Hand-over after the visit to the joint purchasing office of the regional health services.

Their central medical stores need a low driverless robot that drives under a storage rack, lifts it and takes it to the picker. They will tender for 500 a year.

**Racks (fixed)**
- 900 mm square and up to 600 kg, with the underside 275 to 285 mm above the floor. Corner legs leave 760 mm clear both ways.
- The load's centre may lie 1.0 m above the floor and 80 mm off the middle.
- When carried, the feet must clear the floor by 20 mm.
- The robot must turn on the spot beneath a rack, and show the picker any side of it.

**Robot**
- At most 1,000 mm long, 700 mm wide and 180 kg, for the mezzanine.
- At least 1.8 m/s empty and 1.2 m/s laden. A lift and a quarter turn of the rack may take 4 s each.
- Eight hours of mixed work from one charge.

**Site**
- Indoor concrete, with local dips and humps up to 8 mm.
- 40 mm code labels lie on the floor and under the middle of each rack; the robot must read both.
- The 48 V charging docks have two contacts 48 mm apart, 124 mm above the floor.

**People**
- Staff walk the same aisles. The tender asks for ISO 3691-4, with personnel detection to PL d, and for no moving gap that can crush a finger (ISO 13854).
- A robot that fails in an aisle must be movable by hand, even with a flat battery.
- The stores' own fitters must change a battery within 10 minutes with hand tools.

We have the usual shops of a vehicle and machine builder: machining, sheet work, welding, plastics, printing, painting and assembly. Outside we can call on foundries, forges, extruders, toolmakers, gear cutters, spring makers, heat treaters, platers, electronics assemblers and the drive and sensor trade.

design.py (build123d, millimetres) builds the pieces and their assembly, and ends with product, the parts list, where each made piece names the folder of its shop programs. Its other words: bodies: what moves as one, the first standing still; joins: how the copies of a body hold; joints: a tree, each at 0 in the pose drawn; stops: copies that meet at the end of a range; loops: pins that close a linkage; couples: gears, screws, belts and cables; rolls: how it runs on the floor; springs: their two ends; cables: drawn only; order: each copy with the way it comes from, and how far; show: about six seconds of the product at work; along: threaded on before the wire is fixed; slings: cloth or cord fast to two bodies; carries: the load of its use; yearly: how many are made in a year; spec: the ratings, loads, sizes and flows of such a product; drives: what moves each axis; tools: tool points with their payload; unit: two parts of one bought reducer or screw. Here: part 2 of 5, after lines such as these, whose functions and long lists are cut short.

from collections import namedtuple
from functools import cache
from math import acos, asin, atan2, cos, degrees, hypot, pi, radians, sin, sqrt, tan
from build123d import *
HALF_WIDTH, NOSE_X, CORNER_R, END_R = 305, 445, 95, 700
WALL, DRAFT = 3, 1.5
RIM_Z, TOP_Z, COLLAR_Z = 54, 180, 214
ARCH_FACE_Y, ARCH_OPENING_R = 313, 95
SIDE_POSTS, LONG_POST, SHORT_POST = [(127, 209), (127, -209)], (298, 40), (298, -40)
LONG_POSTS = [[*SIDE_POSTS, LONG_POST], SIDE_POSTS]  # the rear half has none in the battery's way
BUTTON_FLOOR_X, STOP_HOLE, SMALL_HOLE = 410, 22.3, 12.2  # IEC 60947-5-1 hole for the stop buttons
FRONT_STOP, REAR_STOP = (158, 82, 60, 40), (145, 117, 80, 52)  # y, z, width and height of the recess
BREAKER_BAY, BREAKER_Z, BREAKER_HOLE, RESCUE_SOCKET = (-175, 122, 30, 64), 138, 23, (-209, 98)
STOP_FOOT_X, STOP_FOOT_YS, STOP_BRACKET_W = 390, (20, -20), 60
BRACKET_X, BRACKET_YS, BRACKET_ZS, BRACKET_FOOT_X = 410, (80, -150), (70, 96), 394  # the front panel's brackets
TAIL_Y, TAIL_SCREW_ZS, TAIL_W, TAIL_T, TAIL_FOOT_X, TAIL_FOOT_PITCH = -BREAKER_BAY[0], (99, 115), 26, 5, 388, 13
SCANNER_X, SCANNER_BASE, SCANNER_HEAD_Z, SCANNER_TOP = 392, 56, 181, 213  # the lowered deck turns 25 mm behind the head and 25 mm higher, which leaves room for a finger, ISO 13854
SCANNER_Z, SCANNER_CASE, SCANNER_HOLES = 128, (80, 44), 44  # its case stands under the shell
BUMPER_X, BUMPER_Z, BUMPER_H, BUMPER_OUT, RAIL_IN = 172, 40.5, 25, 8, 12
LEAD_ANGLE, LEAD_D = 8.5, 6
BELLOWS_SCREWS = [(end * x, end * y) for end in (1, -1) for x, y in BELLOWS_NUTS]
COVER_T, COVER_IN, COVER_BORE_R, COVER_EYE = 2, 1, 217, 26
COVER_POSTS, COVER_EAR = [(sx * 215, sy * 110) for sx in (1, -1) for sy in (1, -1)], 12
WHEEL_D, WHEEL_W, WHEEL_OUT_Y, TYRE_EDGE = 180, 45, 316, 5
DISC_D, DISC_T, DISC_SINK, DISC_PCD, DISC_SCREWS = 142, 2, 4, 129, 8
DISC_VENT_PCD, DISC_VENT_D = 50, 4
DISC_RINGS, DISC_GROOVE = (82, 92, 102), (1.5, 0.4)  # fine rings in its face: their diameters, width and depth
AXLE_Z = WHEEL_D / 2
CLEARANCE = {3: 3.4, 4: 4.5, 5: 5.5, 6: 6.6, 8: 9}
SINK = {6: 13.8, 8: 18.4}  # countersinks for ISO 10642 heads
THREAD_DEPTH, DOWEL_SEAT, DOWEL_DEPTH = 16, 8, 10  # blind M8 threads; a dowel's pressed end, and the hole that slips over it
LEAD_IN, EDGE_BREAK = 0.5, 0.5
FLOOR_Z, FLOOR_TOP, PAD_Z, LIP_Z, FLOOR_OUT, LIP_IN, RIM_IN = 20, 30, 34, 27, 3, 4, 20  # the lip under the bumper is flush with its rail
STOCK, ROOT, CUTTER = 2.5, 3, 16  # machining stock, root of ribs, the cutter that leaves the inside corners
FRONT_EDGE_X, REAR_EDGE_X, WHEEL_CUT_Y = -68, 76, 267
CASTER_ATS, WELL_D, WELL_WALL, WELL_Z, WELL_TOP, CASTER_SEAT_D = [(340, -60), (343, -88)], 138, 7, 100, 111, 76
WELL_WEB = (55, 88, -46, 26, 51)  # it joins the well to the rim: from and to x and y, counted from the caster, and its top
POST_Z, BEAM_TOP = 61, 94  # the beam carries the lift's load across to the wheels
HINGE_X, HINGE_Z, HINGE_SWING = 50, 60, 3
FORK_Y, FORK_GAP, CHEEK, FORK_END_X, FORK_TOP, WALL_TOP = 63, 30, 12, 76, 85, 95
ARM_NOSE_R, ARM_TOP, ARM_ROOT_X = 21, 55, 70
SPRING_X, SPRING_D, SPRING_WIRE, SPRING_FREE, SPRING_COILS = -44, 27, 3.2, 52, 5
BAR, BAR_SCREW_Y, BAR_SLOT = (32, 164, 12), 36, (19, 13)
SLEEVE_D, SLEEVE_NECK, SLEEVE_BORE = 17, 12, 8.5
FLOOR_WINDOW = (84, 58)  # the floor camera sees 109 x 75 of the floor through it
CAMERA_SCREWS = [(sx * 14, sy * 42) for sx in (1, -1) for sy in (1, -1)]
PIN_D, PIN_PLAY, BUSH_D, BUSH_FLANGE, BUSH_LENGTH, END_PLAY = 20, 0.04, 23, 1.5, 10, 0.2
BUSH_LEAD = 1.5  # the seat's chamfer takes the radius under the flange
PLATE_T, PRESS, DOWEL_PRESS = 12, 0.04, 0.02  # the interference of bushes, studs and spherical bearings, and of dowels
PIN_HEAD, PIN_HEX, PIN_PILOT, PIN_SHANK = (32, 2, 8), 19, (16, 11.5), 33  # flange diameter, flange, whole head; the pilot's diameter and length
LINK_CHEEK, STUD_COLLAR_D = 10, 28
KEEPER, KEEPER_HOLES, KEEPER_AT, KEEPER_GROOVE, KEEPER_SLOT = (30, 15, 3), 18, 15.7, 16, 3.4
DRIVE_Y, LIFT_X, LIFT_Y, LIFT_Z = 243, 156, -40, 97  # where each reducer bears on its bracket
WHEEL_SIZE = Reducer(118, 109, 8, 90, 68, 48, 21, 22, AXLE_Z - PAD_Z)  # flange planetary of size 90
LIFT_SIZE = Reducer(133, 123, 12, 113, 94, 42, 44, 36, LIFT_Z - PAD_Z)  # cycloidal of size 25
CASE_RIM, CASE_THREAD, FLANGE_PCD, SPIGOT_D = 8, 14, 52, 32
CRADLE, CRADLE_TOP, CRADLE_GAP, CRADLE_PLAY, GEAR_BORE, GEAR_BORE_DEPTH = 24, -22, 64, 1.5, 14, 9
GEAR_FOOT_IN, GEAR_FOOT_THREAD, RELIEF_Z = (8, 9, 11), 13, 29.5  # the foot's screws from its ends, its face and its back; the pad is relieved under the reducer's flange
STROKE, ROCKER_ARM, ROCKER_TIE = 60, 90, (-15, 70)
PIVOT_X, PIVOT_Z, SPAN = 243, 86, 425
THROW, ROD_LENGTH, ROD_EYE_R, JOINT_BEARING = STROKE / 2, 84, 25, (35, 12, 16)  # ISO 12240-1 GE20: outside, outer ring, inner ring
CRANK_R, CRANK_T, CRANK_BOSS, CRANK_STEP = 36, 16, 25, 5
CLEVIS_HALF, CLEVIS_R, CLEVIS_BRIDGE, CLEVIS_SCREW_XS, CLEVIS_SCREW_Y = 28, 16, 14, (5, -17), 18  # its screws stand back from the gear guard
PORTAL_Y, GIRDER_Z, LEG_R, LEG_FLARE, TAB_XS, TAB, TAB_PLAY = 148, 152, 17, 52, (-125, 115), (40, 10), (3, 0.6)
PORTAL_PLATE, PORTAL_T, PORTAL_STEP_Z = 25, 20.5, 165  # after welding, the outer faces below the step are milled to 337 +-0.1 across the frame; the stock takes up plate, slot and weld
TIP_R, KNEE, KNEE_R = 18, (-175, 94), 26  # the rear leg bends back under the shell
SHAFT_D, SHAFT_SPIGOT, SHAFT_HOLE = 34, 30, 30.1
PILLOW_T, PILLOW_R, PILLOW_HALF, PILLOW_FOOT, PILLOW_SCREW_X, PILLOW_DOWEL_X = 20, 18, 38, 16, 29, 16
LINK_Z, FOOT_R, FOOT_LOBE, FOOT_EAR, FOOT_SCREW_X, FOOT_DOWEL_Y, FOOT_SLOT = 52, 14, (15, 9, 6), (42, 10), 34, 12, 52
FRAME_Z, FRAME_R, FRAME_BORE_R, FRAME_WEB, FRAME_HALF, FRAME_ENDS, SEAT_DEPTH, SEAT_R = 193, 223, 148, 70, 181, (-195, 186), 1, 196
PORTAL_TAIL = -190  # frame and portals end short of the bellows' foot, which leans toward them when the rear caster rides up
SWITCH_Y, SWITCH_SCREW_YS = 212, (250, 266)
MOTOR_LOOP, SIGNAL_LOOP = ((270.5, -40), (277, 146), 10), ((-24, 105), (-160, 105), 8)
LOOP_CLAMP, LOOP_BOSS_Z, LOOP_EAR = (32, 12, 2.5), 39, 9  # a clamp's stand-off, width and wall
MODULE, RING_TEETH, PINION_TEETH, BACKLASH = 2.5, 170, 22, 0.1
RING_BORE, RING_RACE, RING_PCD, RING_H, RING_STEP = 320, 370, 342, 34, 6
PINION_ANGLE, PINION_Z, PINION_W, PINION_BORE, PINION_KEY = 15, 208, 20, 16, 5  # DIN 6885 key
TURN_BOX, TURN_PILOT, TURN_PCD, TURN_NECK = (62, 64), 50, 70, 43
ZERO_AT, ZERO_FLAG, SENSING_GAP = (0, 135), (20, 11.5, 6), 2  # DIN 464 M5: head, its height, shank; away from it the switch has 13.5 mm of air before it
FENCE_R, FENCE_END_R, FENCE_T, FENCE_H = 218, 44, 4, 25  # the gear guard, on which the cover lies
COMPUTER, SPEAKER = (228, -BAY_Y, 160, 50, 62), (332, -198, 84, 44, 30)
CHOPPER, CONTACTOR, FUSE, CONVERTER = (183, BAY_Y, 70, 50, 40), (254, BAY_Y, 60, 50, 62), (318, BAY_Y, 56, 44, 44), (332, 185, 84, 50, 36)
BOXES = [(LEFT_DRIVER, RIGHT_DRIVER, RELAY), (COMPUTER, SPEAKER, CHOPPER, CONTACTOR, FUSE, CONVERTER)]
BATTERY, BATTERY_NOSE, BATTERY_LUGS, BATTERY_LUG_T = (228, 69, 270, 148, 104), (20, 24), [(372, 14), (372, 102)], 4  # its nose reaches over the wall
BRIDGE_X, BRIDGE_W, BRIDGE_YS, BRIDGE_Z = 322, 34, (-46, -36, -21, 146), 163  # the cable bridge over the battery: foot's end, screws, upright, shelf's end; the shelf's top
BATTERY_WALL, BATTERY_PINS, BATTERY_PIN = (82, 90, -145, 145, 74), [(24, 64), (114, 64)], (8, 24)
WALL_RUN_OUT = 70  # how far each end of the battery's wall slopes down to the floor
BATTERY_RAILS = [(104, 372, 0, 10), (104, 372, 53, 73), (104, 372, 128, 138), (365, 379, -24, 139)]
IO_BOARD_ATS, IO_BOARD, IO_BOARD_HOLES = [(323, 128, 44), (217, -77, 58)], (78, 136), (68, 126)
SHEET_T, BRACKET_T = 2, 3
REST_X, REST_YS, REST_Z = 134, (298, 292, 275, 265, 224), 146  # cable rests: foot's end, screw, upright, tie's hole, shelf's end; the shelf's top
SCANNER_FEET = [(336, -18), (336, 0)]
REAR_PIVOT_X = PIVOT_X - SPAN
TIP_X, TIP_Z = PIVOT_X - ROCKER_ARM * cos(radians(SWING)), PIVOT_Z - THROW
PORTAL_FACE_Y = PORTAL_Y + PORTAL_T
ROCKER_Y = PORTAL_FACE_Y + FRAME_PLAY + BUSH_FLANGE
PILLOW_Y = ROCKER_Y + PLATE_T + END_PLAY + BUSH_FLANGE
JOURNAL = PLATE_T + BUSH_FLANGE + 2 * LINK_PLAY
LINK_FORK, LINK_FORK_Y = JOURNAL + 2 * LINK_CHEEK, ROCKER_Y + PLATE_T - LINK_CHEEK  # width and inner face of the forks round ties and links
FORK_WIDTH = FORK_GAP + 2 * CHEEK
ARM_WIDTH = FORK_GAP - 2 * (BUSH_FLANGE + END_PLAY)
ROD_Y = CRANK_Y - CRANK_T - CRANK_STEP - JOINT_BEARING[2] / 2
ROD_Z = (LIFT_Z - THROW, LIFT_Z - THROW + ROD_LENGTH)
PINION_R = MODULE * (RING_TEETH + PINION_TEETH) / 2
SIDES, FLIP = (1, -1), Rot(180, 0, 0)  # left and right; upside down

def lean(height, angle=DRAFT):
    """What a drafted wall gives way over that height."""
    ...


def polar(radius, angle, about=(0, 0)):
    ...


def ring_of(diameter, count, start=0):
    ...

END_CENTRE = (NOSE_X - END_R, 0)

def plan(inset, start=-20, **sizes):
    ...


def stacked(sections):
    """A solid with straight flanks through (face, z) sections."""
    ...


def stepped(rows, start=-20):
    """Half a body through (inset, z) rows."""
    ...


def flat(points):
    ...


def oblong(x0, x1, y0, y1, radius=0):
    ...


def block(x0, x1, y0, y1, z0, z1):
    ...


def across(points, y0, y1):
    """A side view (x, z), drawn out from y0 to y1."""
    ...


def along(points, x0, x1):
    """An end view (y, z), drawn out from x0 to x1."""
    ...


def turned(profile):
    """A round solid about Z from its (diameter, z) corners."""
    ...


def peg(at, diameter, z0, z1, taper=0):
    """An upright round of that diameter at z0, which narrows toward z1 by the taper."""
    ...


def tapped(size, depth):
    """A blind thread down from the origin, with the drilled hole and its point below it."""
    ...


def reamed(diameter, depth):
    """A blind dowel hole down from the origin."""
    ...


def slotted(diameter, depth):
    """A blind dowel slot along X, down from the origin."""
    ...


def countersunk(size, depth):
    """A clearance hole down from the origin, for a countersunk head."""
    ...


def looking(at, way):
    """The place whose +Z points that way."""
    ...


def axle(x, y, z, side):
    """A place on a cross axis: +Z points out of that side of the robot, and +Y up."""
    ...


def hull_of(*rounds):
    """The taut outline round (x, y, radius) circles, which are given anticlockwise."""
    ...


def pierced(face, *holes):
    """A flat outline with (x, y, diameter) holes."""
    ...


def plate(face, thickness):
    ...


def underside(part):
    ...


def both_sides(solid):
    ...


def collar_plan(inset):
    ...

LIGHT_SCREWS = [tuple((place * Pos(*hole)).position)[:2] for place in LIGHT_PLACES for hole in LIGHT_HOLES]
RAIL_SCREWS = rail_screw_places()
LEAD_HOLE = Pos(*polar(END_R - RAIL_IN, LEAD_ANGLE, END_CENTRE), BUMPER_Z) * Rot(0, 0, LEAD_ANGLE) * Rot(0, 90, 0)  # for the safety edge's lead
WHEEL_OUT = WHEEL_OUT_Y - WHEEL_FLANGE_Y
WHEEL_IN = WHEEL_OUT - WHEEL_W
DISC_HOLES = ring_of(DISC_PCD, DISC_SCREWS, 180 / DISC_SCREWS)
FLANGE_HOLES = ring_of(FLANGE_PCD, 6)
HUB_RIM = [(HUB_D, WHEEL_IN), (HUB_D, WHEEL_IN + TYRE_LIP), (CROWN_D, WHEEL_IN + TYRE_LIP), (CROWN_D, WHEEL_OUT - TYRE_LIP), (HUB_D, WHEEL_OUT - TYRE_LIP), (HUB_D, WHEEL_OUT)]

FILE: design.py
def make_tyre():
    """Polyurethane of 93 Shore A, moulded onto the hub's blasted and primed rim and round its crown."""
    with BuildPart() as part:
        with BuildSketch(Plane.XZ) as section:
            Polygon((WHEEL_D / 2, WHEEL_IN), (WHEEL_D / 2, WHEEL_OUT), *((d / 2, z) for d, z in reversed(HUB_RIM)), align=None)
            fillet(section.vertices().group_by(Axis.X)[-1], TYRE_EDGE)
        revolve(axis=Axis.Z)
    return part.part


def wheel_disc_plan():
    with BuildSketch() as sketch:
        Circle(DISC_D / 2)
        with Locations(*DISC_HOLES):
            Circle(CLEARANCE[3] / 2, mode=Mode.SUBTRACT)
        with PolarLocations(DISC_VENT_PCD / 2, 3, 90):
            Circle(DISC_VENT_D / 2, mode=Mode.SUBTRACT)
    return sketch.face()


def make_wheel_disc():
    with BuildPart() as part:
        extrude(wheel_disc_plan(), amount=DISC_T)
        with BuildSketch(Plane.XY.offset(DISC_T)):
            for diameter in reversed(DISC_RINGS):
                Circle((diameter + DISC_GROOVE[0]) / 2)
                Circle((diameter - DISC_GROOVE[0]) / 2, mode=Mode.SUBTRACT)
        extrude(amount=-DISC_GROOVE[1], mode=Mode.SUBTRACT)
    return part.part


# ======================================================================== chassis halves, sand cast


def rib(x0, x1, y0, y1, top, stock=0, radius=3, foot=FLOOR_TOP, root=ROOT):
    """A drafted rib or pad with those sizes at its top, and a flared root."""
    rows = [(lean(top - foot) + root + 1, foot - 1), (lean(top - foot - root), foot + root)] if root else [(lean(top - foot), foot)]
    return stacked([(oblong(x0 - g, x1 + g, y0 - g, y1 + g, radius + g), z) for g, z in (*rows, (-lean(stock), top + stock))])


def boss(at, diameter, top, stock=0):
    wide = diameter + 2 * lean(top - FLOOR_TOP)
    rows = [(wide + 2 * ROOT + 2, FLOOR_TOP - 1), (wide - 2 * lean(ROOT), FLOOR_TOP + ROOT), (diameter - 2 * lean(stock), top + stock)]
    return turned([(0, FLOOR_TOP - 1), *rows, (0, top + stock)]).moved(Pos(*at))


def box_screws(box):
    """The two ears of an electric unit lie at the ends of its longer side."""
    x, y, length, width, _ = box
    reach = max(length, width) / 2 - 5
    return [(x + s * reach, y) if length > width else (x, y + s * reach) for s in (1, -1)]


def box_pad(box):
    x, y, length, width, _ = box
    return x - length / 2, x + length / 2, y - width / 2 + 3, y + width / 2 - 3


def span(y0, y1, side):
    return sorted((side * y0, side * y1))


def upright(x, y, z, side, thickness=PLATE_T):
    """The place of a plate that is drawn as seen from the right, with its inner face at y on that side."""
    return axle(x, side * (y + thickness / 2) + thickness / 2, z, -1)


def in_plan(places, points):
    """Where those points of each placed piece lie on the chassis."""
    return [tuple((place * Pos(*at)).position)[:2] for place in places for at in points]


def gear_feet(size):
    """The screws in a gear bracket's foot, and the dowels between them."""
    ends, face, back = GEAR_FOOT_IN
    x, zs = size.flange / 2 - ends, (size.plate - face, back - CRADLE)
    return [(s * x, -size.drop, z) for s in SIDES for z in zs], [(s * x, -size.drop, sum(zs) / 2) for s in SIDES]


GEAR_PLACES = [axle(0, DRIVE_Y, AXLE_Z, 1), axle(0, -DRIVE_Y, AXLE_Z, -1), axle(LIFT_X, LIFT_Y, LIFT_Z, -1)]
GEAR_SIZES = (WHEEL_SIZE, WHEEL_SIZE, LIFT_SIZE)
GEAR_SCREWS, GEAR_PINS = ([at for place, size in zip(GEAR_PLACES, GEAR_SIZES) for at in in_plan([place], gear_feet(size)[k])] for k in (0, 1))
RELIEFS = in_plan(GEAR_PLACES, [(0, 0, -CASE_RIM / 2)])
PILLOWS = [upright(PIVOT_X, PILLOW_Y, PIVOT_Z, side, PILLOW_T) for side in SIDES]
PILLOW_HOLES, PILLOW_DOWELS = ([(s * x, PAD_Z - PIVOT_Z, PILLOW_T / 2) for s in SIDES] for x in (PILLOW_SCREW_X, PILLOW_DOWEL_X))
PILLOW_SCREWS, PILLOW_PINS = in_plan(PILLOWS, PILLOW_HOLES), in_plan(PILLOWS, PILLOW_DOWELS)
LINK_FEET = [upright(REAR_PIVOT_X, LINK_FORK_Y, LINK_Z, side, LINK_FORK) for side in SIDES]
FOOT_HOLES, FOOT_DOWELS = ([(s * FOOT_SCREW_X, PAD_Z - LINK_Z, LINK_FORK / 2 + s * y) for s in SIDES] for y in (0, FOOT_DOWEL_Y))
FOOT_SCREWS, FOOT_PINS = ([(-x, -y) for x, y in in_plan(LINK_FEET, points)] for points in (FOOT_HOLES, FOOT_DOWELS))
IO_HOLES = [(sx * IO_BOARD_HOLES[0] / 2, sy * IO_BOARD_HOLES[1] / 2) for sx in SIDES for sy in SIDES]
IO_SCREWS = [in_plan([Pos(*at)], IO_HOLES) for at in IO_BOARD_ATS]
PANEL_FEET = [[(BRACKET_FOOT_X, y) for y in BRACKET_YS], [(TAIL_FOOT_X, side * TAIL_Y) for side in SIDES]]
STOP_FEET = [(STOP_FOOT_X, FRONT_STOP[0] + y) for y in STOP_FOOT_YS]
TAIL_FEET = [(x, y + side * TAIL_FOOT_PITCH / 2) for x, y in PANEL_FEET[1] for side in SIDES]
BRIDGE_FEET = [(BRIDGE_X + side * BRIDGE_W / 4, BRIDGE_YS[1]) for side in SIDES]
LOOP_FEET = [(end * x, end * y) for end, (_, (x, y), _) in zip(SIDES, (MOTOR_LOOP, SIGNAL_LOOP))]
REST_FEET = [(REST_X, side * REST_YS[1]) for side in SIDES]
BAR_SCREWS = [(SPRING_X, side * BAR_SCREW_Y) for side in SIDES]
FORK_IN, FORK_OUT = FORK_Y - FORK_GAP / 2, FORK_Y + FORK_GAP / 2
DRAIN_D, STEM_HOLE, RIM_DEPTH, THICKEST_FLOOR = 6.6, 16.5, 10, PAD_Z - FLOOR_Z
SOUND_HOLES = [SPEAKER[:2], *(polar(12, angle, SPEAKER[:2]) for angle in range(0, 360, 60))]
BATTERY_PIN_PLACES = [looking((BATTERY_WALL[0], y, z), (1, 0, 0)) for y, z in BATTERY_PINS]
BUSH_MOUTHS = [axle(-HINGE_X, side * FORK_Y + face * ARM_WIDTH / 2, HINGE_Z, face) for side in SIDES for face in SIDES]


def faced_pads(front):
    """The pads that are faced at PAD_Z, as (x0, x1, y0, y1)."""
    if not front:
        x, ear = -REAR_PIVOT_X, FOOT_EAR[0]
        pads = [(x - ear, x + ear, *span(LINK_FORK_Y, LINK_FORK_Y + LINK_FORK, side)) for side in SIDES]
        return pads + [*(box_pad(box) for box in (COMPUTER, SPEAKER, CONVERTER)), (box_pad(CHOPPER)[0], box_pad(FUSE)[1], *box_pad(CHOPPER)[2:])]
    wheel, lift = WHEEL_SIZE.flange / 2, LIFT_SIZE.flange / 2
    pads = [(-wheel, wheel, *span(DRIVE_Y - CRADLE, DRIVE_Y + WHEEL_SIZE.plate - 3, side)) for side in SIDES]
    pads += [(LIFT_X - lift + 1, LIFT_X + lift, LIFT_Y - LIFT_SIZE.plate, LIFT_Y + CRADLE), (TIP_X - 8, TIP_X + 13, SWITCH_Y + 2, 274)]
    pads += [(PIVOT_X - PILLOW_HALF, PIVOT_X + PILLOW_HALF - 2, *span(PILLOW_Y, PILLOW_Y + PILLOW_T + 8, side)) for side in SIDES]
    return pads + [box_pad(box) for box in BOXES[0]]


def rim_pads(front):
    """The pads that are faced with the rim: those of the panel's feet, and the battery's rails."""
    half = 10 if front else TAIL_W / 2
    pads = [(x - 10, round(END_CENTRE[0] + sqrt((END_R - RIM_IN + 4) ** 2 - y ** 2)), y - half, y + half) for x, y in PANEL_FEET[not front]]
    return pads if front else pads + BATTERY_RAILS


def faced_bosses(front):
    """The round bosses, as (place, diameter, top)."""
    k = not front
    posts = [(at, 16, POST_Z) for at in LONG_POSTS[k]] + [(LOOP_FEET[k], 14, LOOP_BOSS_Z)]
    return posts + [(at, 13, RIM_Z) for at in LIGHT_SCREWS + STOP_FEET * front] + [(at, 8, IO_BOARD_ATS[k][2]) for at in IO_SCREWS[k]]


def stiffeners(front):
    """Ribs that stay as cast, as (x0, x1, y0, y1, top)."""
    if not front:  # each arm runs on to the caster's well or the tail, and a cross rib joins them to the link feet
        ribs = [(86, 272, -73, -53, 51), (-REAR_PIVOT_X - 6, -REAR_PIVOT_X + 6, -168, 168, 50)]
        return ribs + [(86, 112, y0 - 2, y1 + 2, 52) for _, _, y0, y1 in BATTERY_RAILS[:3]]
    ribs = [(FORK_END_X - 2, 86, -262, 262, BEAM_TOP), (228, 240, -143, 143, 64), (229, 239, -180, 180, 44), (80, 268, 40, 48, 44), (80, 234, -162, -152, 35)]
    for side in SIDES:
        ribs += [(-60, 80, *span(150, 160, side), 46), (-60, 30, *span(FORK_OUT - 1.5, 88, side), 50)]
        ribs += [(-60, 84, *span(186, 213, side), 46), (48, 112, *span(192, 211, side), 76), (80, 198, *span(196, 206, side), 44), (64, 140, *span(246, 263, side), 70), (100, 116, *span(256, 290, side), 50)]  # they carry the wheel past its cut-out
    return ribs


def doublers(front):
    """Where the floor is thicker, as (x0, x1, y0, y1): round the lift's drive, the wheels' drives and the rear links."""
    if front:
        return [(80, 232, -156, 44), *((-40, 120, *span(204, 264, side)) for side in SIDES)]
    return [(REAR_EDGE_X + 2, 130, -180, 180), (120, 235, -200, 200)]


def drains(front):
    """Holes in the floor, by which the casting is also screwed down for machining."""
    return [(x, side * y) for x, y in ((112, 234), (256, 110) if front else (244, 104), (-30, 122) if front else (116, 32)) for side in SIDES]


def well_room(front, stock):
    """The caster's well, open downward, with stock on the seat in its roof."""
    seat = WELL_Z - stock
    return turned([(0, FLOOR_Z), (WELL_D + 2 * lean(WELL_Z - FLOOR_Z), FLOOR_Z), (WELL_D, WELL_Z - 2), (WELL_D - 8, WELL_Z + 2), (CASTER_SEAT_D + 4, WELL_Z + 2),
                   (CASTER_SEAT_D - 2 * stock, seat), (0, seat)]).moved(Pos(*CASTER_ATS[not front]))


def hinge_arm(stock):
    """The left arm of the rear half: a low beam that rises to a round nose."""
    nose, half = -HINGE_X - ARM_NOSE_R, ARM_WIDTH / 2 + 2
    with BuildPart() as part:
        with BuildSketch(Plane.XZ):
            Polygon((nose - 5, FLOOR_Z), (90, FLOOR_Z), (90, ARM_TOP), (67, ARM_TOP), (62, ARM_TOP + stock), (10, ARM_TOP + stock), (5, ARM_TOP), (nose - 5, ARM_TOP), align=None)
            add(hull_of((-HINGE_X, HINGE_Z, ARM_NOSE_R + 1), (-HINGE_X - 6, 42, 18), (-12, 42, 18)))
        extrude(amount=100, both=True)
        add(rib(nose + 1, 88, FORK_Y - half, FORK_Y + half, HINGE_Z + ARM_NOSE_R + 2, radius=9, foot=FLOOR_Z, root=0), mode=Mode.INTERSECT)
    return part.part


def battery_wall():
    """It also carries the links' load across to the hinge arms, so its ends run out without a notch."""
    x0, x1, y0, y1, top = BATTERY_WALL
    right, left = y0 - WALL_RUN_OUT, y1 + WALL_RUN_OUT
    with BuildPart() as part:
        add(rib(x0, x1, right, left, top))
        add(along([(right, FLOOR_TOP - 1), (left, FLOOR_TOP - 1), (y1, top), (y0, top)], x0 - 10, x1 + 10), mode=Mode.INTERSECT)
    return part.part

@cache
def casting(front, stock):
    """A chassis half as it leaves the sand; with no stock, its pads and bosses are at their finished height."""
    edge, top = FRONT_EDGE_X if front else REAR_EDGE_X, RIM_Z + stock
    with BuildPart() as part:
        add(stacked([(plan(lean(z - FLOOR_Z) - FLOOR_OUT, edge + lean(z - FLOOR_Z)), z) for z in (FLOOR_Z, top)]))
        add(stepped([(RIM_IN + ROOT + 0.7, FLOOR_TOP), (RIM_IN + 0.6, FLOOR_TOP + ROOT), (RIM_IN - 0.2, RIM_Z + 6)], -100), mode=Mode.SUBTRACT)
        add(rib(*WELL_WEB).moved(Pos(*CASTER_ATS[not front])))
        with BuildPart(mode=Mode.SUBTRACT):  # the bumper's groove
            add(across([(BUMPER_X + 1, LIP_Z + stock), (470, LIP_Z + stock), (470, 70), (BUMPER_X - 1, 70)], -330, 330))
            add(stepped([(RAIL_IN - 2.5, LIP_Z - 2), (RAIL_IN - 1, 75)]), mode=Mode.SUBTRACT)
        with BuildPart(mode=Mode.SUBTRACT):  # the lip under it stands back
            add(across([(BUMPER_X + 1.5, FLOOR_Z - 1), (470, FLOOR_Z - 1), (470, 40), (BUMPER_X + 0.7, 40)], -330, 330))
            add(stepped([(LIP_IN + lean(z - FLOOR_Z), z) for z in (FLOOR_Z - 2, 41)]), mode=Mode.SUBTRACT)
        with BuildPart(mode=Mode.SUBTRACT):  # room for the wheels
            add(peg((0, AXLE_Z), 2 * ARCH_OPENING_R, 0, 340).moved(Plane.XZ.location))
            add(block(-100, 0, -340, 0, 0, 100))
            add(along([(-WHEEL_CUT_Y - 0.5, 0), (-340, 0), (-340, 100), (-WHEEL_CUT_Y + 2, 100)], -100, 100), mode=Mode.INTERSECT)
            mirror(about=Plane.XZ)
        features = [rib(*pad, PAD_Z, stock) for pad in faced_pads(front)] + [rib(*sizes) for sizes in stiffeners(front)]
        features += [rib(*field, PAD_Z - 1, root=0) for field in doublers(front)]
        features += [rib(*pad, RIM_Z, stock) for pad in rim_pads(front)] + [boss(*sizes, stock) for sizes in (*faced_bosses(front), (CASTER_ATS[not front], WELL_D + 2 * WELL_WALL, WELL_TOP))]
        openings = [well_room(front, stock)]
        if front:
            features += both_sides(rib(-52, 86, FORK_IN - CHEEK, FORK_IN + 2, WALL_TOP, stock)) + [boss(at, 22, WALL_TOP, stock) for at in BAR_SCREWS]
            features += both_sides(rib(HINGE_X - 26, 86, FORK_OUT - 2, FORK_OUT + CHEEK + 2, FORK_TOP))
            slot = [(oblong(-90, FORK_END_X - 4.5 + g, FORK_IN + 4 - g, FORK_OUT - 4 + g, 6), z) for g, z in ((0, FLOOR_Z - 1), (lean(81, 1.2), FLOOR_Z + 80))]
            x, y = (size / 2 for size in FLOOR_WINDOW)
            window = [(oblong(-x - g, x + g, -y - g, y + g, y - 1 + g), z) for g, z in ((-0.4, FLOOR_Z - 1), (0, FLOOR_TOP + 1))]
            openings += [*both_sides(stacked(slot)), stacked(window)]
        else:
            features += [battery_wall(), *both_sides(hinge_arm(stock))]
        add(features)
        add(openings, mode=Mode.SUBTRACT)
    return part.part


def chassis_threads(front):
    """Upright threads as (place, top, size, depth); without a depth they go through the floor or the well's roof."""
    k = not front
    holes = [(at, POST_Z, 6, 12) for at in LONG_POSTS[k]] + [(at, RIM_Z, 3, 9) for at in LIGHT_SCREWS] + [(LOOP_FEET[k], LOOP_BOSS_Z, 6, 12)]
    holes += [(at, RIM_Z, 4, 10) for at in REST_FEET]
    holes += [(at, IO_BOARD_ATS[k][2], 3, 9) for at in IO_SCREWS[k]] + [(SHORT_POST, WELL_TOP, 6, None)]
    holes += [(at, PAD_Z, 4, 9) for box in BOXES[k] for at in box_screws(box)]
    if front:
        holes += [(at, WALL_TOP, 8, 20) for at in BAR_SCREWS] + [(at, WALL_TOP, 4, 10) for at in CAMERA_SCREWS] + [(at, PAD_Z, 8, None) for at in PILLOW_SCREWS]
        holes += [(at, RIM_Z, 5, 12) for at in PANEL_FEET[k] + STOP_FEET]
        return holes + [((TIP_X, y), PAD_Z, 4, 9) for y in SWITCH_SCREW_YS] + [(at, WELL_TOP, 5, None) for at in SCANNER_FEET]
    holes += [((-SPRING_X, side * FORK_Y), ARM_TOP, 8, 22) for side in SIDES] + [(at, PAD_Z, 8, None) for at in FOOT_SCREWS]
    return holes + [(at, RIM_Z, 6, 14) for at in BATTERY_LUGS] + [(at, RIM_Z, 5, 14) for at in TAIL_FEET] + [(at, WELL_TOP, 5, None) for at in BRIDGE_FEET]


def chassis_dowels(front):
    return GEAR_PINS + PILLOW_PINS if front else FOOT_PINS


def keeper_screws(side):
    """Where the keeper of that hinge pin is screwed to its fork."""
    return [axle(HINGE_X + s * KEEPER_HOLES / 2, side * (FORK_OUT + CHEEK), HINGE_Z + KEEPER_AT, side) for s in SIDES]


KEEPER_FACE = (HINGE_X + 17, HINGE_Z - 13, 10)  # where the cut for the keeper ends, its floor, its cutter


def rail_seat():
    with BuildPart() as part:
        add(block(BUMPER_X, 470, -330, 330, LIP_Z, 70))
        add(stepped([(RAIL_IN, LIP_Z - 2), (RAIL_IN, 75)]), mode=Mode.SUBTRACT)
        add(both_sides(peg((BUMPER_X, HALF_WIDTH - RAIL_IN + CUTTER / 2), CUTTER, LIP_Z, 70)))
    return part.part


LIP_EDGE = (LIP_IN + lean(LIP_Z - FLOOR_Z), BUMPER_X + 4)  # the inset of the lip's upper edge, and where its chamfer begins


def lip_chamfer():
    inset, start = LIP_EDGE
    with BuildPart() as part:
        add(block(start, 470, -330, 330, LIP_Z - 2, LIP_Z + 1))
        add(stepped([(inset + EDGE_BREAK + z, LIP_Z + z) for z in (-3, 2)]), mode=Mode.SUBTRACT)
    return part.part


def chassis(front):
    """The edges of its lip, its underside and the openings there, which a hand meets, are broken."""
    cuts = [rail_seat(), lip_chamfer(), *(peg(at, DRAIN_D, FLOOR_Z, PAD_Z) for at in drains(front))]
    holes = [tapped(size, depth).moved(Pos(*at, top)) if depth else peg(at, size, top, top - THICKEST_FLOOR) for at, top, size, depth in chassis_threads(front)]
    holes += [peg((0, 0), 3, 0, -RIM_DEPTH).moved(place) for place in RAIL_SCREWS] + [peg((0, 0), LEAD_D, 0, -RIM_DEPTH).moved(LEAD_HOLE)]
    holes += [peg(CASTER_ATS[not front], STEM_HOLE, WELL_Z, WELL_TOP)]
    holes += [reamed(6 - DOWEL_PRESS, DOWEL_SEAT).moved(Pos(*at, PAD_Z)) for at in chassis_dowels(front)]
    sink = 8 + 2 * EDGE_BREAK  # where the M8 threads come out below
    holes += [turned([(0, 0), (sink, 0), (0, sink / 2)]).moved(Pos(*at, FLOOR_Z)) for at in (PILLOW_SCREWS if front else FOOT_SCREWS)]
    if front:
        end, floor, cutter = KEEPER_FACE
        cuts += both_sides(plate(oblong(-90, FORK_END_X, FORK_IN, FORK_OUT, CUTTER / 2), 110))
        cuts += both_sides(plate(oblong(0, end + cutter / 2, FORK_OUT + CHEEK, FORK_OUT + CHEEK + cutter + 0.01, cutter / 2), 50).moved(Pos(0, 0, floor)))
        holes += [peg((0, 0), PIN_D, 26, 100).moved(axle(HINGE_X, 0, HINGE_Z, side)) for side in SIDES]
        holes += [peg((0, 0), 5, 0, -CHEEK).moved(at) for side in SIDES for at in keeper_screws(side)]
        holes += [countersunk(8, PAD_Z - FLOOR_Z).moved(Pos(*at, FLOOR_Z) * FLIP) for at in GEAR_SCREWS]
        with BuildSketch(Plane.XY.offset(RELIEF_Z)) as reliefs:
            with Locations(*RELIEFS):
                SlotOverall(CRADLE_GAP, CUTTER)
        cuts += plate(reliefs.sketch, 10).solids()
    else:
        for y in (FORK_Y - ARM_WIDTH / 2 - CUTTER, FORK_Y + ARM_WIDTH / 2):
            cuts += both_sides(plate(oblong(-100, ARM_ROOT_X + CUTTER / 2, y, y + CUTTER, CUTTER / 2 - 0.01), 100))
        cuts += [turned([(0, 0), (BUSH_D + 2 * BUSH_LEAD, 0), (BUSH_D - 1, -BUSH_LEAD - 0.5), (0, -BUSH_LEAD - 0.5)]).moved(at) for at in BUSH_MOUTHS]
        holes += [peg((0, 0), BUSH_D, -90, 90).moved(axle(-HINGE_X, 0, HINGE_Z, 1))]
        holes += [peg((0, 0), BATTERY_PIN[0] - DOWEL_PRESS, -2, 12).moved(at) for at in BATTERY_PIN_PLACES]
        cuts += [peg(at, CLEARANCE[8], FLOOR_Z, PAD_Z) for at in SOUND_HOLES]
    with BuildPart() as part:
        add(casting(front, 0))
        add(cuts, mode=Mode.SUBTRACT)
        chamfer(underside(part).edges(), EDGE_BREAK)
        add(holes, mode=Mode.SUBTRACT)
    return part.part


def make_front_chassis():
    return chassis(True)


def make_rear_chassis():
    return chassis(False)


# ======================================================================== chassis hinge

PIN_END = KEEPER_SLOT + 3


def grooved_pin(width):
    """z = 0 is the fork's outer face, where the keeper's groove begins."""
    d, end, groove = PIN_D - PIN_PLAY, PIN_END, KEEPER_SLOT
    with BuildPart() as part:
        add(turned([(0, end), (d - 1, end), (d, end - 0.5), (d, groove), (KEEPER_GROOVE, groove), (KEEPER_GROOVE, 0), (d, 0), (d, 1 - width), (d - 2, -width), (0, -width)]))
    return part.part


def make_hinge_pin():
    return grooved_pin(FORK_WIDTH)


def keeper_holes(pin=(0, 0), angle=90):
    """The threads for a keeper that lies at that angle from its pin."""
    return [polar(s * KEEPER_HOLES / 2, angle - 90, polar(KEEPER_AT, angle, pin)) for s in SIDES]


def keeper_plan():
    length, width, _ = KEEPER
    return pierced(oblong(-length / 2, length / 2, -width / 2, width / 2, 2), *((s * KEEPER_HOLES / 2, 0, CLEARANCE[5]) for s in SIDES))


def make_keeper():
    return plate(keeper_plan(), KEEPER[2])


def spring_bar_plan():
    with BuildSketch() as sketch:
        RectangleRounded(*BAR[:2], 8)
        with Locations(*((0, side * FORK_Y) for side in SIDES)):
            SlotOverall(*BAR_SLOT, mode=Mode.SUBTRACT)
        with Locations(*((0, side * BAR_SCREW_Y) for side in SIDES)):
            Circle(CLEARANCE[8] / 2, mode=Mode.SUBTRACT)
    return sketch.face()


def make_spring_bar():
    return plate(spring_bar_plan(), BAR[2])


def make_hinge_spring():
    with BuildPart() as part:
        with BuildSketch():
            Circle(SPRING_D / 2)
            Circle(SPRING_D / 2 - SPRING_WIRE, mode=Mode.SUBTRACT)
        extrude(amount=WALL_TOP - ARM_TOP)
    return part.part


# The sleeve's shoulder meets the bar from below, and its washer from above, at the ends of the hinge's swing.
SLEEVE_SHOULDER = round(WALL_TOP - ARM_TOP - lean(HINGE_X - SPRING_X + 5, HINGE_SWING), 1)
SLEEVE_LENGTH = round(WALL_TOP + BAR[2] - ARM_TOP + lean(HINGE_X - SPRING_X + 13, HINGE_SWING), 1)


def make_stop_sleeve():
    with BuildPart() as part:
        add(turned([(SLEEVE_BORE, 0), (SLEEVE_D - 1, 0), (SLEEVE_D, 0.5), (SLEEVE_D, SLEEVE_SHOULDER), (SLEEVE_NECK, SLEEVE_SHOULDER), (SLEEVE_NECK, SLEEVE_LENGTH - 0.4),
                    (SLEEVE_NECK - 0.8, SLEEVE_LENGTH), (SLEEVE_BORE, SLEEVE_LENGTH)]))
    return part.part


# ======================================================================== gear brackets


def case_holes(size):
    """The screws of a reducer's flange, but for those that would break out of the bracket's foot."""
    return [at for at in ring_of(size.circle, size.screws, 180 / size.screws) if at[1] > 5 - size.drop]


def gear_bracket_plan(size):
    half = size.flange / 2
    with BuildSketch() as sketch:
        with BuildLine():
            Polyline((-half, 0), (-half, -size.drop), (half, -size.drop), (half, 0))
            CenterArc((0, 0), half, 0, 180)
        make_face()
    return sketch.face()


def bracket_for(size):
    """A plate round the reducer's nose, with a cradle behind it that widens the foot; z = 0 is the flange's seat."""
    screws, dowels = gear_feet(size)
    with BuildPart() as part:
        extrude(gear_bracket_plan(size).moved(Pos(0, 0, -CRADLE)), amount=size.plate + CRADLE, dir=(0, 0, 1))
        add([peg((0, 0), size.flange + 2 * CRADLE_PLAY, -CRADLE, 0), block(-70, 70, CRADLE_TOP, 70, -CRADLE, 0), block(-CRADLE_GAP / 2, CRADLE_GAP / 2, -70, 0, -CRADLE, 0)], mode=Mode.SUBTRACT)
        add(turned([(0, 0), (size.nose + 2 * LEAD_IN, 0), (size.nose, LEAD_IN), (size.nose, size.plate), (0, size.plate)]), mode=Mode.SUBTRACT)
        add([tapped(5, CASE_THREAD).moved(Pos(*at) * FLIP) for at in case_holes(size)], mode=Mode.SUBTRACT)
        add([tapped(8, GEAR_FOOT_THREAD).moved(looking(at, (0, -1, 0))) for at in screws], mode=Mode.SUBTRACT)
        add([hole(6, DOWEL_DEPTH).moved(axle(*at, -1)) for hole, at in zip((reamed, slotted), dowels)], mode=Mode.SUBTRACT)
    return part.part


def make_gear_bracket():
    return bracket_for(WHEEL_SIZE)


def make_lift_bracket():
    return bracket_for(LIFT_SIZE)


# ======================================================================== lift (plates are drawn as seen from the right)

ROD_SEAT = JOINT_BEARING[0] - PRESS


def lead_of(diameter):
    return BUSH_LEAD if diameter == BUSH_D else LEAD_IN


def bushed(face, *seats, thickness=PLATE_T):
    """A link whose seats (x, y, diameter) have a lead-in on both faces."""
    with BuildPart() as part:
        extrude(face, amount=thickness, dir=(0, 0, 1))
        for x, y, d in seats:
            lead = lead_of(d)
            add(turned([(0, 0), (d + 2 * lead, 0), (d, lead), (d, thickness - lead), (d + 2 * lead, thickness), (0, thickness)]).moved(Pos(x, y)), mode=Mode.SUBTRACT)
    return part.part


FRONT_HUB, REAR_HUB, ROCKER_WINDOW, ROCKER_SLOT_X = 27, 16, (-42, 24, 28), -33.5
FRONT_SEATS = [(-ROCKER_ARM, 0, BUSH_D), (*ROCKER_TIE, PIN_PILOT[0]), (0, 0, SHAFT_HOLE)]
REAR_SEATS = [(-ROCKER_ARM, 0, BUSH_D), (*ROCKER_TIE, PIN_D), (0, 0, PIN_D)]
KEEPER_ANGLES = {"rear tie": 270, "link top": 180, "link foot": 0}  # each in its fork's own plane
ROCKER_KEEPERS = keeper_holes(ROCKER_TIE, KEEPER_ANGLES["rear tie"]) + keeper_holes(angle=KEEPER_ANGLES["link top"])


def rocker_plan(hub):
    return pierced(hull_of((0, 0, hub), (*ROCKER_TIE, LEG_R), (-ROCKER_ARM, 0, TIP_R)), ROCKER_WINDOW)


def make_front_rocker():
    return bushed(rocker_plan(FRONT_HUB), *FRONT_SEATS)


def make_rear_rocker():
    """A fork round its tie and its link, with a bush in each face of its tip, so that all three forces lie in one plane."""
    with BuildPart() as part:
        add(bushed(rocker_plan(REAR_HUB), *REAR_SEATS, thickness=LINK_FORK))
        add(block(ROCKER_SLOT_X, 30, -30, 100, LINK_CHEEK, LINK_FORK - LINK_CHEEK), mode=Mode.SUBTRACT)
        add([peg(at, 5, 0, LINK_FORK) for at in ROCKER_KEEPERS], mode=Mode.SUBTRACT)
    return part.part


def bone(length, eye, waist):
    """Two eyes on the X axis, joined by a narrower bar."""
    with BuildSketch() as sketch:
        with Locations((0, 0), (length, 0)):
            Circle(eye)
        add(oblong(0, length, -waist / 2, waist / 2))
        fillet([v for v in sketch.vertices() if abs(abs(v.Y) - waist / 2) < 0.01], 15)
    return sketch.face()


def tie_rod_plan():
    return bone(SPAN, LEG_R, 16)


def make_tie_rod():
    return bushed(tie_rod_plan(), (0, 0, BUSH_D), (SPAN, 0, BUSH_D))


SWING_LINK = PIVOT_Z - LINK_Z


def swing_link_plan():
    return hull_of((0, 0, LEG_R), (SWING_LINK, 0, LEG_R))


def make_swing_link():
    return bushed(swing_link_plan(), (0, 0, BUSH_D), (SWING_LINK, 0, BUSH_D))


def connecting_rod_plan():
    return bone(ROD_LENGTH, ROD_EYE_R, 30)


def make_connecting_rod():
    return bushed(connecting_rod_plan(), (0, 0, ROD_SEAT), (ROD_LENGTH, 0, ROD_SEAT))


PIN_RELIEF, PILOT_D = (10.2, 2.5), PIN_PILOT[0] - 0.02


def make_pivot_pin():
    """z = 0 is the shoulder. The pilot takes the shear in a reamed hole, and a nut on the M12 x 1.25 thread only draws the shoulder up."""
    d, (flange, lip, head), (neck, relief), pilot = PIN_D - PIN_PLAY, PIN_HEAD, PIN_RELIEF, PIN_PILOT[1]
    with BuildPart() as part:
        add(turned([(0, -PIN_SHANK), (10, -PIN_SHANK), (12, 1 - PIN_SHANK), (12, -pilot - relief), (neck, -pilot - relief), (neck, -pilot), (PILOT_D - 1, -pilot), (PILOT_D, 0.5 - pilot),
                    (PILOT_D, 0), (d - 0.6, 0), (d, 0.3), (d, JOURNAL), (flange, JOURNAL), (flange, JOURNAL + lip), (0, JOURNAL + lip)]))
        with BuildSketch(Plane.XY.offset(JOURNAL + lip)):
            RegularPolygon(PIN_HEX / 2, 6, major_radius=False)
        extrude(amount=head - lip)
    return part.part


def make_link_pin():
    return grooved_pin(LINK_FORK)


STUD_D, STUD_SEAT = PIN_D + PRESS, PORTAL_T - 0.5
STUD_COLLAR = LINK_FORK_Y - BUSH_FLANGE - END_PLAY - PORTAL_FACE_Y
STUD_END = STUD_COLLAR + LINK_FORK + 2 * (BUSH_FLANGE + END_PLAY)


def make_tip_stud():
    """It is pressed into the portal up to its collar, at z = 0, and carries a rear rocker."""
    d = PIN_D - PIN_PLAY
    with BuildPart() as part:
        add(turned([(0, -STUD_SEAT), (STUD_D - 2, -STUD_SEAT), (STUD_D, 1 - STUD_SEAT), (STUD_D, 0), (STUD_COLLAR_D, 0), (STUD_COLLAR_D, STUD_COLLAR), (d, STUD_COLLAR),
                    (d, STUD_END - LEAD_IN), (d - 2 * LEAD_IN, STUD_END), (0, STUD_END)]))
        add(tapped(8, THREAD_DEPTH).moved(Pos(0, 0, STUD_END)), mode=Mode.SUBTRACT)
    return part.part


SHAFT_STEPS = [(SHAFT_D, ROCKER_Y), (SHAFT_SPIGOT, ROCKER_Y + PLATE_T), (PIN_D - PIN_PLAY, PILLOW_Y + PILLOW_T - 4)]


def make_torque_shaft():
    (bar, a), (spigot, b), (journal, c) = SHAFT_STEPS
    with BuildPart() as part:
        add(turned([(0, 0), (bar, 0), (bar, a), (spigot, a), (spigot, b - 0.5), (spigot - 1, b), (journal, b), (journal, c - 1), (journal - 2, c), (0, c)]))
        mirror(about=Plane.XY)
    return part.part


def pillow_plan():
    drop = PIVOT_Z - PAD_Z
    with BuildSketch() as sketch:
        Circle(PILLOW_R)
        add(oblong(-PILLOW_R, PILLOW_R, -drop, 0))
        add(oblong(-PILLOW_HALF, PILLOW_HALF, -drop, PILLOW_FOOT - drop))
        fillet([v for v in sketch.vertices() if abs(abs(v.X) - PILLOW_R) < 0.01 and v.Y < -1], 3.5)
    return sketch.face()


def make_pillow_block():
    with BuildPart() as part:
        add(bushed(pillow_plan(), (0, 0, BUSH_D), thickness=PILLOW_T))
        add([peg((0, 0), CLEARANCE[8], 0, PILLOW_FOOT).moved(looking(at, (0, 1, 0))) for at in PILLOW_HOLES], mode=Mode.SUBTRACT)
        add([hole(6, DOWEL_DEPTH).moved(axle(*at, -1)) for hole, at in zip((reamed, slotted), PILLOW_DOWELS)], mode=Mode.SUBTRACT)
    return part.part


FOOT_BASE, FOOT_KEEPER = PAD_Z - LINK_Z, keeper_holes(angle=KEEPER_ANGLES["link foot"])
FOOT_DOWEL_SLOT = axle(*FOOT_DOWELS[1], -1) * Rot(0, 0, degrees(atan2(FOOT_DOWEL_Y, FOOT_SCREW_X)))


def link_foot_plan():
    (x, y, r), (ear, high) = FOOT_LOBE, FOOT_EAR
    with BuildSketch() as sketch:
        add(hull_of((0, 0, FOOT_R), (x, -y, r), (x, y, r)))
        add(oblong(-FOOT_R, x + r, FOOT_BASE, 0))
        add(oblong(-ear, ear, FOOT_BASE, FOOT_BASE + high))
        fillet([v for v in sketch.vertices() if abs(v.Y - FOOT_BASE - high) < 0.01 and abs(v.X) < ear - 1], 5.5)
    return sketch.face()


def make_link_foot():
    """A fork round the swing link's lower eye, with a screw and a dowel in each ear."""
    with BuildPart() as part:
        add(bushed(link_foot_plan(), (0, 0, PIN_D), thickness=LINK_FORK))
        with BuildSketch(Plane.XZ):
            with Locations((0, LINK_FORK / 2)):
                SlotOverall(FOOT_SLOT, JOURNAL)
        extrude(amount=30, both=True, mode=Mode.SUBTRACT)
        add([peg(at, 5, 0, LINK_FORK) for at in FOOT_KEEPER], mode=Mode.SUBTRACT)
        add([peg((0, 0), d, 0, FOOT_EAR[1]).moved(looking(at, (0, 1, 0))) for d, holes in ((CLEARANCE[8], FOOT_HOLES), (6, FOOT_DOWELS[:1])) for at in holes], mode=Mode.SUBTRACT)
        add(slotted(6, FOOT_EAR[1]).moved(FOOT_DOWEL_SLOT), mode=Mode.SUBTRACT)
    return part.part


CRANK_SCREWS, CRANK_DOWEL = FLANGE_HOLES[1:], FLANGE_HOLES[0]
CRANK_PIN, SPIGOT_DEPTH = PIN_D - 0.01, 5
CRANK_PIN_TOP = CRANK_T + CRANK_STEP + JOINT_BEARING[2] - 0.2


def crank_plan():
    return hull_of((0, 0, CRANK_R), (THROW, 0, CRANK_BOSS / 2 + 2.5))


def make_crank():
    with BuildPart() as part:
        extrude(crank_plan(), amount=CRANK_T, dir=(0, 0, 1))
        d = CRANK_PIN
        pin = [(0, CRANK_T), (CRANK_BOSS, CRANK_T), (CRANK_BOSS, CRANK_T + CRANK_STEP), (d, CRANK_T + CRANK_STEP), (d, CRANK_PIN_TOP - 0.5), (d - 1, CRANK_PIN_TOP), (0, CRANK_PIN_TOP)]
        add(turned(pin).moved(Pos(THROW, 0)))
        with Locations(*((x, y, CRANK_T) for x, y in CRANK_SCREWS)):
            CounterBoreHole(CLEARANCE[8] / 2, GEAR_BORE / 2, GEAR_BORE_DEPTH, depth=CRANK_T)
        add(turned([(0, 0), (SPIGOT_D + 1, 0), (SPIGOT_D, 0.5), (SPIGOT_D, SPIGOT_DEPTH), (0, SPIGOT_DEPTH)]), mode=Mode.SUBTRACT)
        add([tapped(8, THREAD_DEPTH).moved(Pos(THROW, 0, CRANK_PIN_TOP)), reamed(8, DOWEL_DEPTH).moved(Pos(*CRANK_DOWEL) * FLIP)], mode=Mode.SUBTRACT)
    return part.part


CLEVIS_TOP = FRAME_Z - ROD_Z[1]
CLEVIS_GAP = JOINT_BEARING[2] + END_PLAY
CLEVIS_HOLES = [(x, CLEVIS_TOP, side * CLEVIS_SCREW_Y) for x in CLEVIS_SCREW_XS for side in SIDES]
KEEPER_THREAD = 10


def clevis_plan():
    with BuildSketch() as sketch:
        add(hull_of((0, 0, CLEVIS_R), (CLEVIS_HALF - 6, 16, 6), (6 - CLEVIS_HALF, 16, 6)))
        add(oblong(-CLEVIS_HALF, CLEVIS_HALF, 16, CLEVIS_TOP))
    return sketch.face()


def make_clevis():
    with BuildPart() as part:
        extrude(pierced(clevis_plan(), (0, 0, PIN_D)), amount=FORK_WIDTH / 2, both=True)
        chamfer([e for e in part.edges().filter_by(GeomType.CIRCLE) if e.is_closed], 0.3)
        add(block(-40, 40, -30, CLEVIS_TOP - CLEVIS_BRIDGE, -CLEVIS_GAP / 2, CLEVIS_GAP / 2), mode=Mode.SUBTRACT)
        add([tapped(8, THREAD_DEPTH).moved(looking(at, (0, 1, 0))) for at in CLEVIS_HOLES], mode=Mode.SUBTRACT)
        add([tapped(5, KEEPER_THREAD).moved(Pos(*at, FORK_WIDTH / 2)) for at in keeper_holes()], mode=Mode.SUBTRACT)
    return part.part


TIP_XS = (TIP_X - SPAN, TIP_X)
PORTAL_SEATS = [(TIP_XS[0], TIP_Z, PIN_D), (TIP_XS[1], TIP_Z, PIN_PILOT[0])]
RING_HOLES, RING_DOWELS = ring_of(RING_PCD, 8, 22.5), ring_of(RING_PCD, 2)
PINION_AT = polar(PINION_R, PINION_ANGLE)
TURN_HOLES = [polar(TURN_PCD / 2, 45 + 90 * k, PINION_AT) for k in range(4)]
FRAME_CLEVIS = [(LIFT_X + x, ROD_Y + z) for x, _, z in CLEVIS_HOLES]
FRAME_STUDS = [*COVER_POSTS, MOTOR_LOOP[0], SIGNAL_LOOP[0]]  # M6, for the cover's posts and the cable clamps
SEAT_WIDTH, CAMERA_HOLE = 50, 48
CLAMP_HOLE, CLAMP_HOLES = 6.6, [(sx * 20, sy * 125) for sx in SIDES for sy in SIDES]  # by these the frame is screwed down on the mill


def portal_plan():
    """A side of the lift frame, drawn at its own x and height."""
    (rear, front), knee, hip, flare = TIP_XS, (*KNEE, KNEE_R), GIRDER_Z + LEG_R, LEG_FLARE - LEG_R
    with BuildSketch() as sketch:
        add(hull_of((front, hip, TIP_R), (front - flare, hip, LEG_R), (front, TIP_Z, TIP_R)))
        add(hull_of((rear, TIP_Z, TIP_R), knee))
        add(hull_of(knee, (PORTAL_TAIL + LEG_FLARE + 4, hip, LEG_R), (PORTAL_TAIL + LEG_R, hip, LEG_R)))
        add(oblong(PORTAL_TAIL, front + TIP_R, hip, FRAME_Z))
        add(oblong(KNEE[0], front, GIRDER_Z, FRAME_Z))
        fillet([v for v in sketch.vertices() if abs(v.Y - GIRDER_Z) < 0.01 or v.X < PORTAL_TAIL and KNEE[1] < v.Y < GIRDER_Z], 25)
        with Locations(*((x, FRAME_Z) for x in TAB_XS)):
            Rectangle(TAB[0], 2 * TAB[1])
        with Locations(*((s * RING_HOLES[1][0], FRAME_Z) for s in SIDES)):  # room for the tips of the ring's screws
            RectangleRounded(24, 14, 5, mode=Mode.SUBTRACT)
    return sketch.face()

def portal(side):
    """Its outer face is milled below the step, where the rockers pass and the pins bear."""
    with BuildPart() as part:
        add(bushed(portal_plan(), *PORTAL_SEATS, thickness=PORTAL_T))
        with BuildSketch(Plane.XY.offset(PORTAL_T)):
            add(portal_plan())
            add(oblong(*FRAME_ENDS, PORTAL_STEP_Z, FRAME_Z + PLATE_T), mode=Mode.INTERSECT)
        extrude(amount=PORTAL_PLATE - PORTAL_T)
        if side > 0:
            mirror(about=Plane.XY.offset(PORTAL_PLATE / 2), mode=Mode.REPLACE)
    return part.part


def make_left_portal():
    return portal(1)


def make_right_portal():
    return portal(-1)


def frame_plan():
    with BuildSketch() as sketch:
        add(hull_of((0, 0, FRAME_R), (*PINION_AT, FENCE_END_R + FRAME_R - FENCE_R)))
        add(oblong(*FRAME_ENDS, -FRAME_HALF, FRAME_HALF, 22))
        for (x, y), radius in (*((at, COVER_EAR) for at in COVER_POSTS), (MOTOR_LOOP[0], LOOP_EAR)):
            add(hull_of((x, y, radius), (*polar(SEAT_R, degrees(atan2(y, x))), 2 * radius)))
        with BuildSketch(mode=Mode.SUBTRACT) as windows:
            Circle(FRAME_BORE_R)
            Rectangle(FRAME_WEB, 400, mode=Mode.SUBTRACT)
            fillet(windows.vertices().filter_by(lambda v: abs(v.Y) > 1), 15)
        Circle(CAMERA_HOLE / 2, mode=Mode.SUBTRACT)
        with Locations(*((x, side * (PORTAL_Y + PORTAL_PLATE / 2)) for x in TAB_XS for side in SIDES)):
            Rectangle(TAB[0] + TAB_PLAY[0], PORTAL_PLATE + TAB_PLAY[1], mode=Mode.SUBTRACT)
    return sketch.face()


def make_lift_frame():
    with BuildPart() as part:
        holes = [(*at, d) for d, points in ((TURN_PILOT, [PINION_AT]), (12, [ZERO_AT]), (8, RING_HOLES), (8 - DOWEL_PRESS, RING_DOWELS), (4, CAMERA_SCREWS),
                                            (6, FRAME_STUDS), (CLAMP_HOLE, CLAMP_HOLES)) for at in points]
        extrude(pierced(frame_plan(), *holes), amount=PLATE_T, dir=(0, 0, 1))
        seat, inner = PLATE_T - SEAT_DEPTH, 2 * (SEAT_R - SEAT_WIDTH)
        add(turned([(inner, seat), (2 * SEAT_R, seat), (2 * SEAT_R, PLATE_T), (inner, PLATE_T)]), mode=Mode.SUBTRACT)
        for size, spots in ((8, FRAME_CLEVIS), (6, TURN_HOLES)):
            add([countersunk(size, seat).moved(Pos(*at, seat)) for at in spots], mode=Mode.SUBTRACT)
            add([turned([(0, seat), (SINK[size], seat), (SINK[size] + 2 * SEAT_DEPTH, PLATE_T), (0, PLATE_T)]).moved(Pos(*at)) for at in spots], mode=Mode.SUBTRACT)
    return part.part


# ======================================================================== deck turn


FENCE_TURN, FENCE_SEAM = degrees(acos((FENCE_R - FENCE_END_R) / PINION_R)), 1


def make_gear_guard():
    """A rolled strip round the ring's teeth and the pinion, which lies on +X."""
    with BuildPart() as part:
        with BuildSketch():
            add(hull_of((0, 0, FENCE_R + FENCE_T), (PINION_R, 0, FENCE_END_R + FENCE_T)))
            add(hull_of((0, 0, FENCE_R), (PINION_R, 0, FENCE_END_R)), mode=Mode.SUBTRACT)
            add(oblong(-2 * FENCE_R, 0, -FENCE_SEAM / 2, FENCE_SEAM / 2), mode=Mode.SUBTRACT)
        extrude(amount=FENCE_H)
    return part.part


def collar_ring(inset):
    """The plan of both shells' collars."""
    with BuildSketch() as sketch:
        add(collar_plan(inset))
        mirror(about=Plane.YZ)
    return flat(sorted(((v.X, v.Y) for v in sketch.vertices()), key=lambda at: atan2(at[1], at[0])))


def gear_cover_plan():
    holes = [(*at, CLEARANCE[size]) for size, points in ((6, COVER_POSTS), (4, BELLOWS_SCREWS)) for at in points]
    return pierced(collar_ring(COVER_IN), (0, 0, 2 * COVER_BORE_R), (*PINION_AT, COVER_EYE), *holes)


def make_gear_cover():
    """It roofs the pinion and carries the bellows' upper end."""
    return plate(gear_cover_plan(), COVER_T)


def spur_gear(teeth, phase=0):
    """Involute teeth of 20 degrees, one of which points at the phase angle."""
    pitch, alpha = MODULE * teeth / 2, radians(20)
    base, root, tip = pitch * cos(alpha), pitch - 1.25 * MODULE, pitch + MODULE
    roll = lambda r: tan(acos(base / r)) - acos(base / r)
    half = lambda r: degrees((pi * MODULE / 2 - BACKLASH) / (2 * pitch) + tan(alpha) - alpha - roll(max(r, base)))
    low, edges = max(root, base), []
    for k in range(teeth):
        mid = phase + 360 * k / teeth
        up, down = ([polar(r, mid + way * half(r)) for r in (low, pitch, tip)] for way in (-1, 1))
        foot, heel, onward = polar(root, mid - half(root)), polar(root, mid + half(root)), polar(root, mid + 360 / teeth - half(root))
        edges += [Edge.make_three_point_arc(*up), Edge.make_three_point_arc(up[2], polar(tip, mid), down[2]), Edge.make_three_point_arc(*down[::-1]), Edge.make_line(heel, onward)]
        if low > root:
            edges += [Edge.make_line(foot, up[0]), Edge.make_line(down[0], heel)]
    return Face(Wire(edges))


KEY_TOP = PINION_BORE / 2 + 2.3


def make_pinion():
    with BuildPart() as part:
        extrude(spur_gear(PINION_TEETH), amount=PINION_W, dir=(0, 0, 1))
        bore = PINION_BORE
        add(turned([(0, 0), (bore + 1, 0), (bore, 0.5), (bore, PINION_W - 0.5), (bore + 1, PINION_W), (0, PINION_W)]), mode=Mode.SUBTRACT)
        add(block(0, KEY_TOP, -PINION_KEY / 2, PINION_KEY / 2, 0, PINION_W), mode=Mode.SUBTRACT)
    return part.part


# ======================================================================== sheet brackets
# Each is its middle line as (x, z) corners, its width, its holes as (leg, distance from that leg's first corner, y, diameter), and its thickness.

HEEL, FOOT_HOLE = (-BRACKET_T / 2, BRACKET_T / 2), 6.6  # the feet's holes are wide, so that a panel can be set flush
PANEL_BRACKET = ([(-27, HEEL[1]), HEEL, (HEEL[0], 50)], 22,
                 [(0, 27 + BRACKET_FOOT_X - BRACKET_X, 0, FOOT_HOLE), *((1, z - RIM_Z - HEEL[1], 0, 4.5) for z in BRACKET_ZS)], BRACKET_T)
STOP_BRACKET_X = BUTTON_FLOOR_X - WALL
STOP_BRACKET = ([(-27, HEEL[1]), HEEL, (HEEL[0], FRONT_STOP[1] - RIM_Z + 19)], STOP_BRACKET_W,
                [*((0, 27 + STOP_FOOT_X - STOP_BRACKET_X, y, FOOT_HOLE) for y in STOP_FOOT_YS), (1, FRONT_STOP[1] - RIM_Z - HEEL[1], 0, STOP_HOLE + 0.7)], BRACKET_T)
TAIL_TOE, TAIL_HEEL = 29, (-TAIL_T / 2, TAIL_T / 2)
TAIL_POST = ([(-TAIL_TOE, TAIL_HEEL[1]), TAIL_HEEL, (TAIL_HEEL[0], BREAKER_Z - RIM_Z + 14)], TAIL_W,
             [*((0, TAIL_TOE + TAIL_FOOT_X - STOP_BRACKET_X, side * TAIL_FOOT_PITCH / 2, CLEARANCE[5]) for side in SIDES),
              *((1, z - RIM_Z - TAIL_HEEL[1], 0, 5) for z in TAIL_SCREW_ZS), (1, BREAKER_Z - RIM_Z - TAIL_HEEL[1], 0, SMALL_HOLE)], TAIL_T)
BRIDGE_RISE = BRIDGE_Z - WELL_TOP - 1
CABLE_BRIDGE = ([(BRIDGE_YS[0], 1), (BRIDGE_YS[2], 1), (BRIDGE_YS[2], BRIDGE_RISE), (BRIDGE_YS[3], BRIDGE_RISE)], BRIDGE_W,
                [(0, y - BRIDGE_YS[0], BRIDGE_X - x, CLEARANCE[5]) for x, y in BRIDGE_FEET], SHEET_T)
REST_RISE = REST_Z - RIM_Z - 1
CABLE_REST = ([(-REST_YS[0], 1), (-REST_YS[2], 1), (-REST_YS[2], REST_RISE), (-REST_YS[4], REST_RISE)], 16,
              [(0, REST_YS[0] - REST_YS[1], 0, CLEARANCE[4]), (2, REST_YS[2] - REST_YS[3], 0, 4)], SHEET_T)
SWITCH_BRACKET = ([(-62, 1), (-1, 1), (-1, 96)], 24, [*((0, 62 + SWITCH_Y - y, 0, 4.5) for y in SWITCH_SCREW_YS), *((1, TIP_Z + z - PAD_Z - 1, 0, 12.4) for z in (0, STROKE))], SHEET_T)
SCANNER_RISE = SCANNER_Z - WELL_TOP - 1
SCANNER_BRACKET = ([(326, 1), (354, 1), (354, SCANNER_RISE), (422, SCANNER_RISE)], 56,
                   [*((0, x - 326, y, 5.5) for x, y in SCANNER_FEET), *((2, SCANNER_X + sx * SCANNER_HOLES / 2 - 354, sy * SCANNER_HOLES / 2, 3.4) for sx in SIDES for sy in SIDES)], SHEET_T)
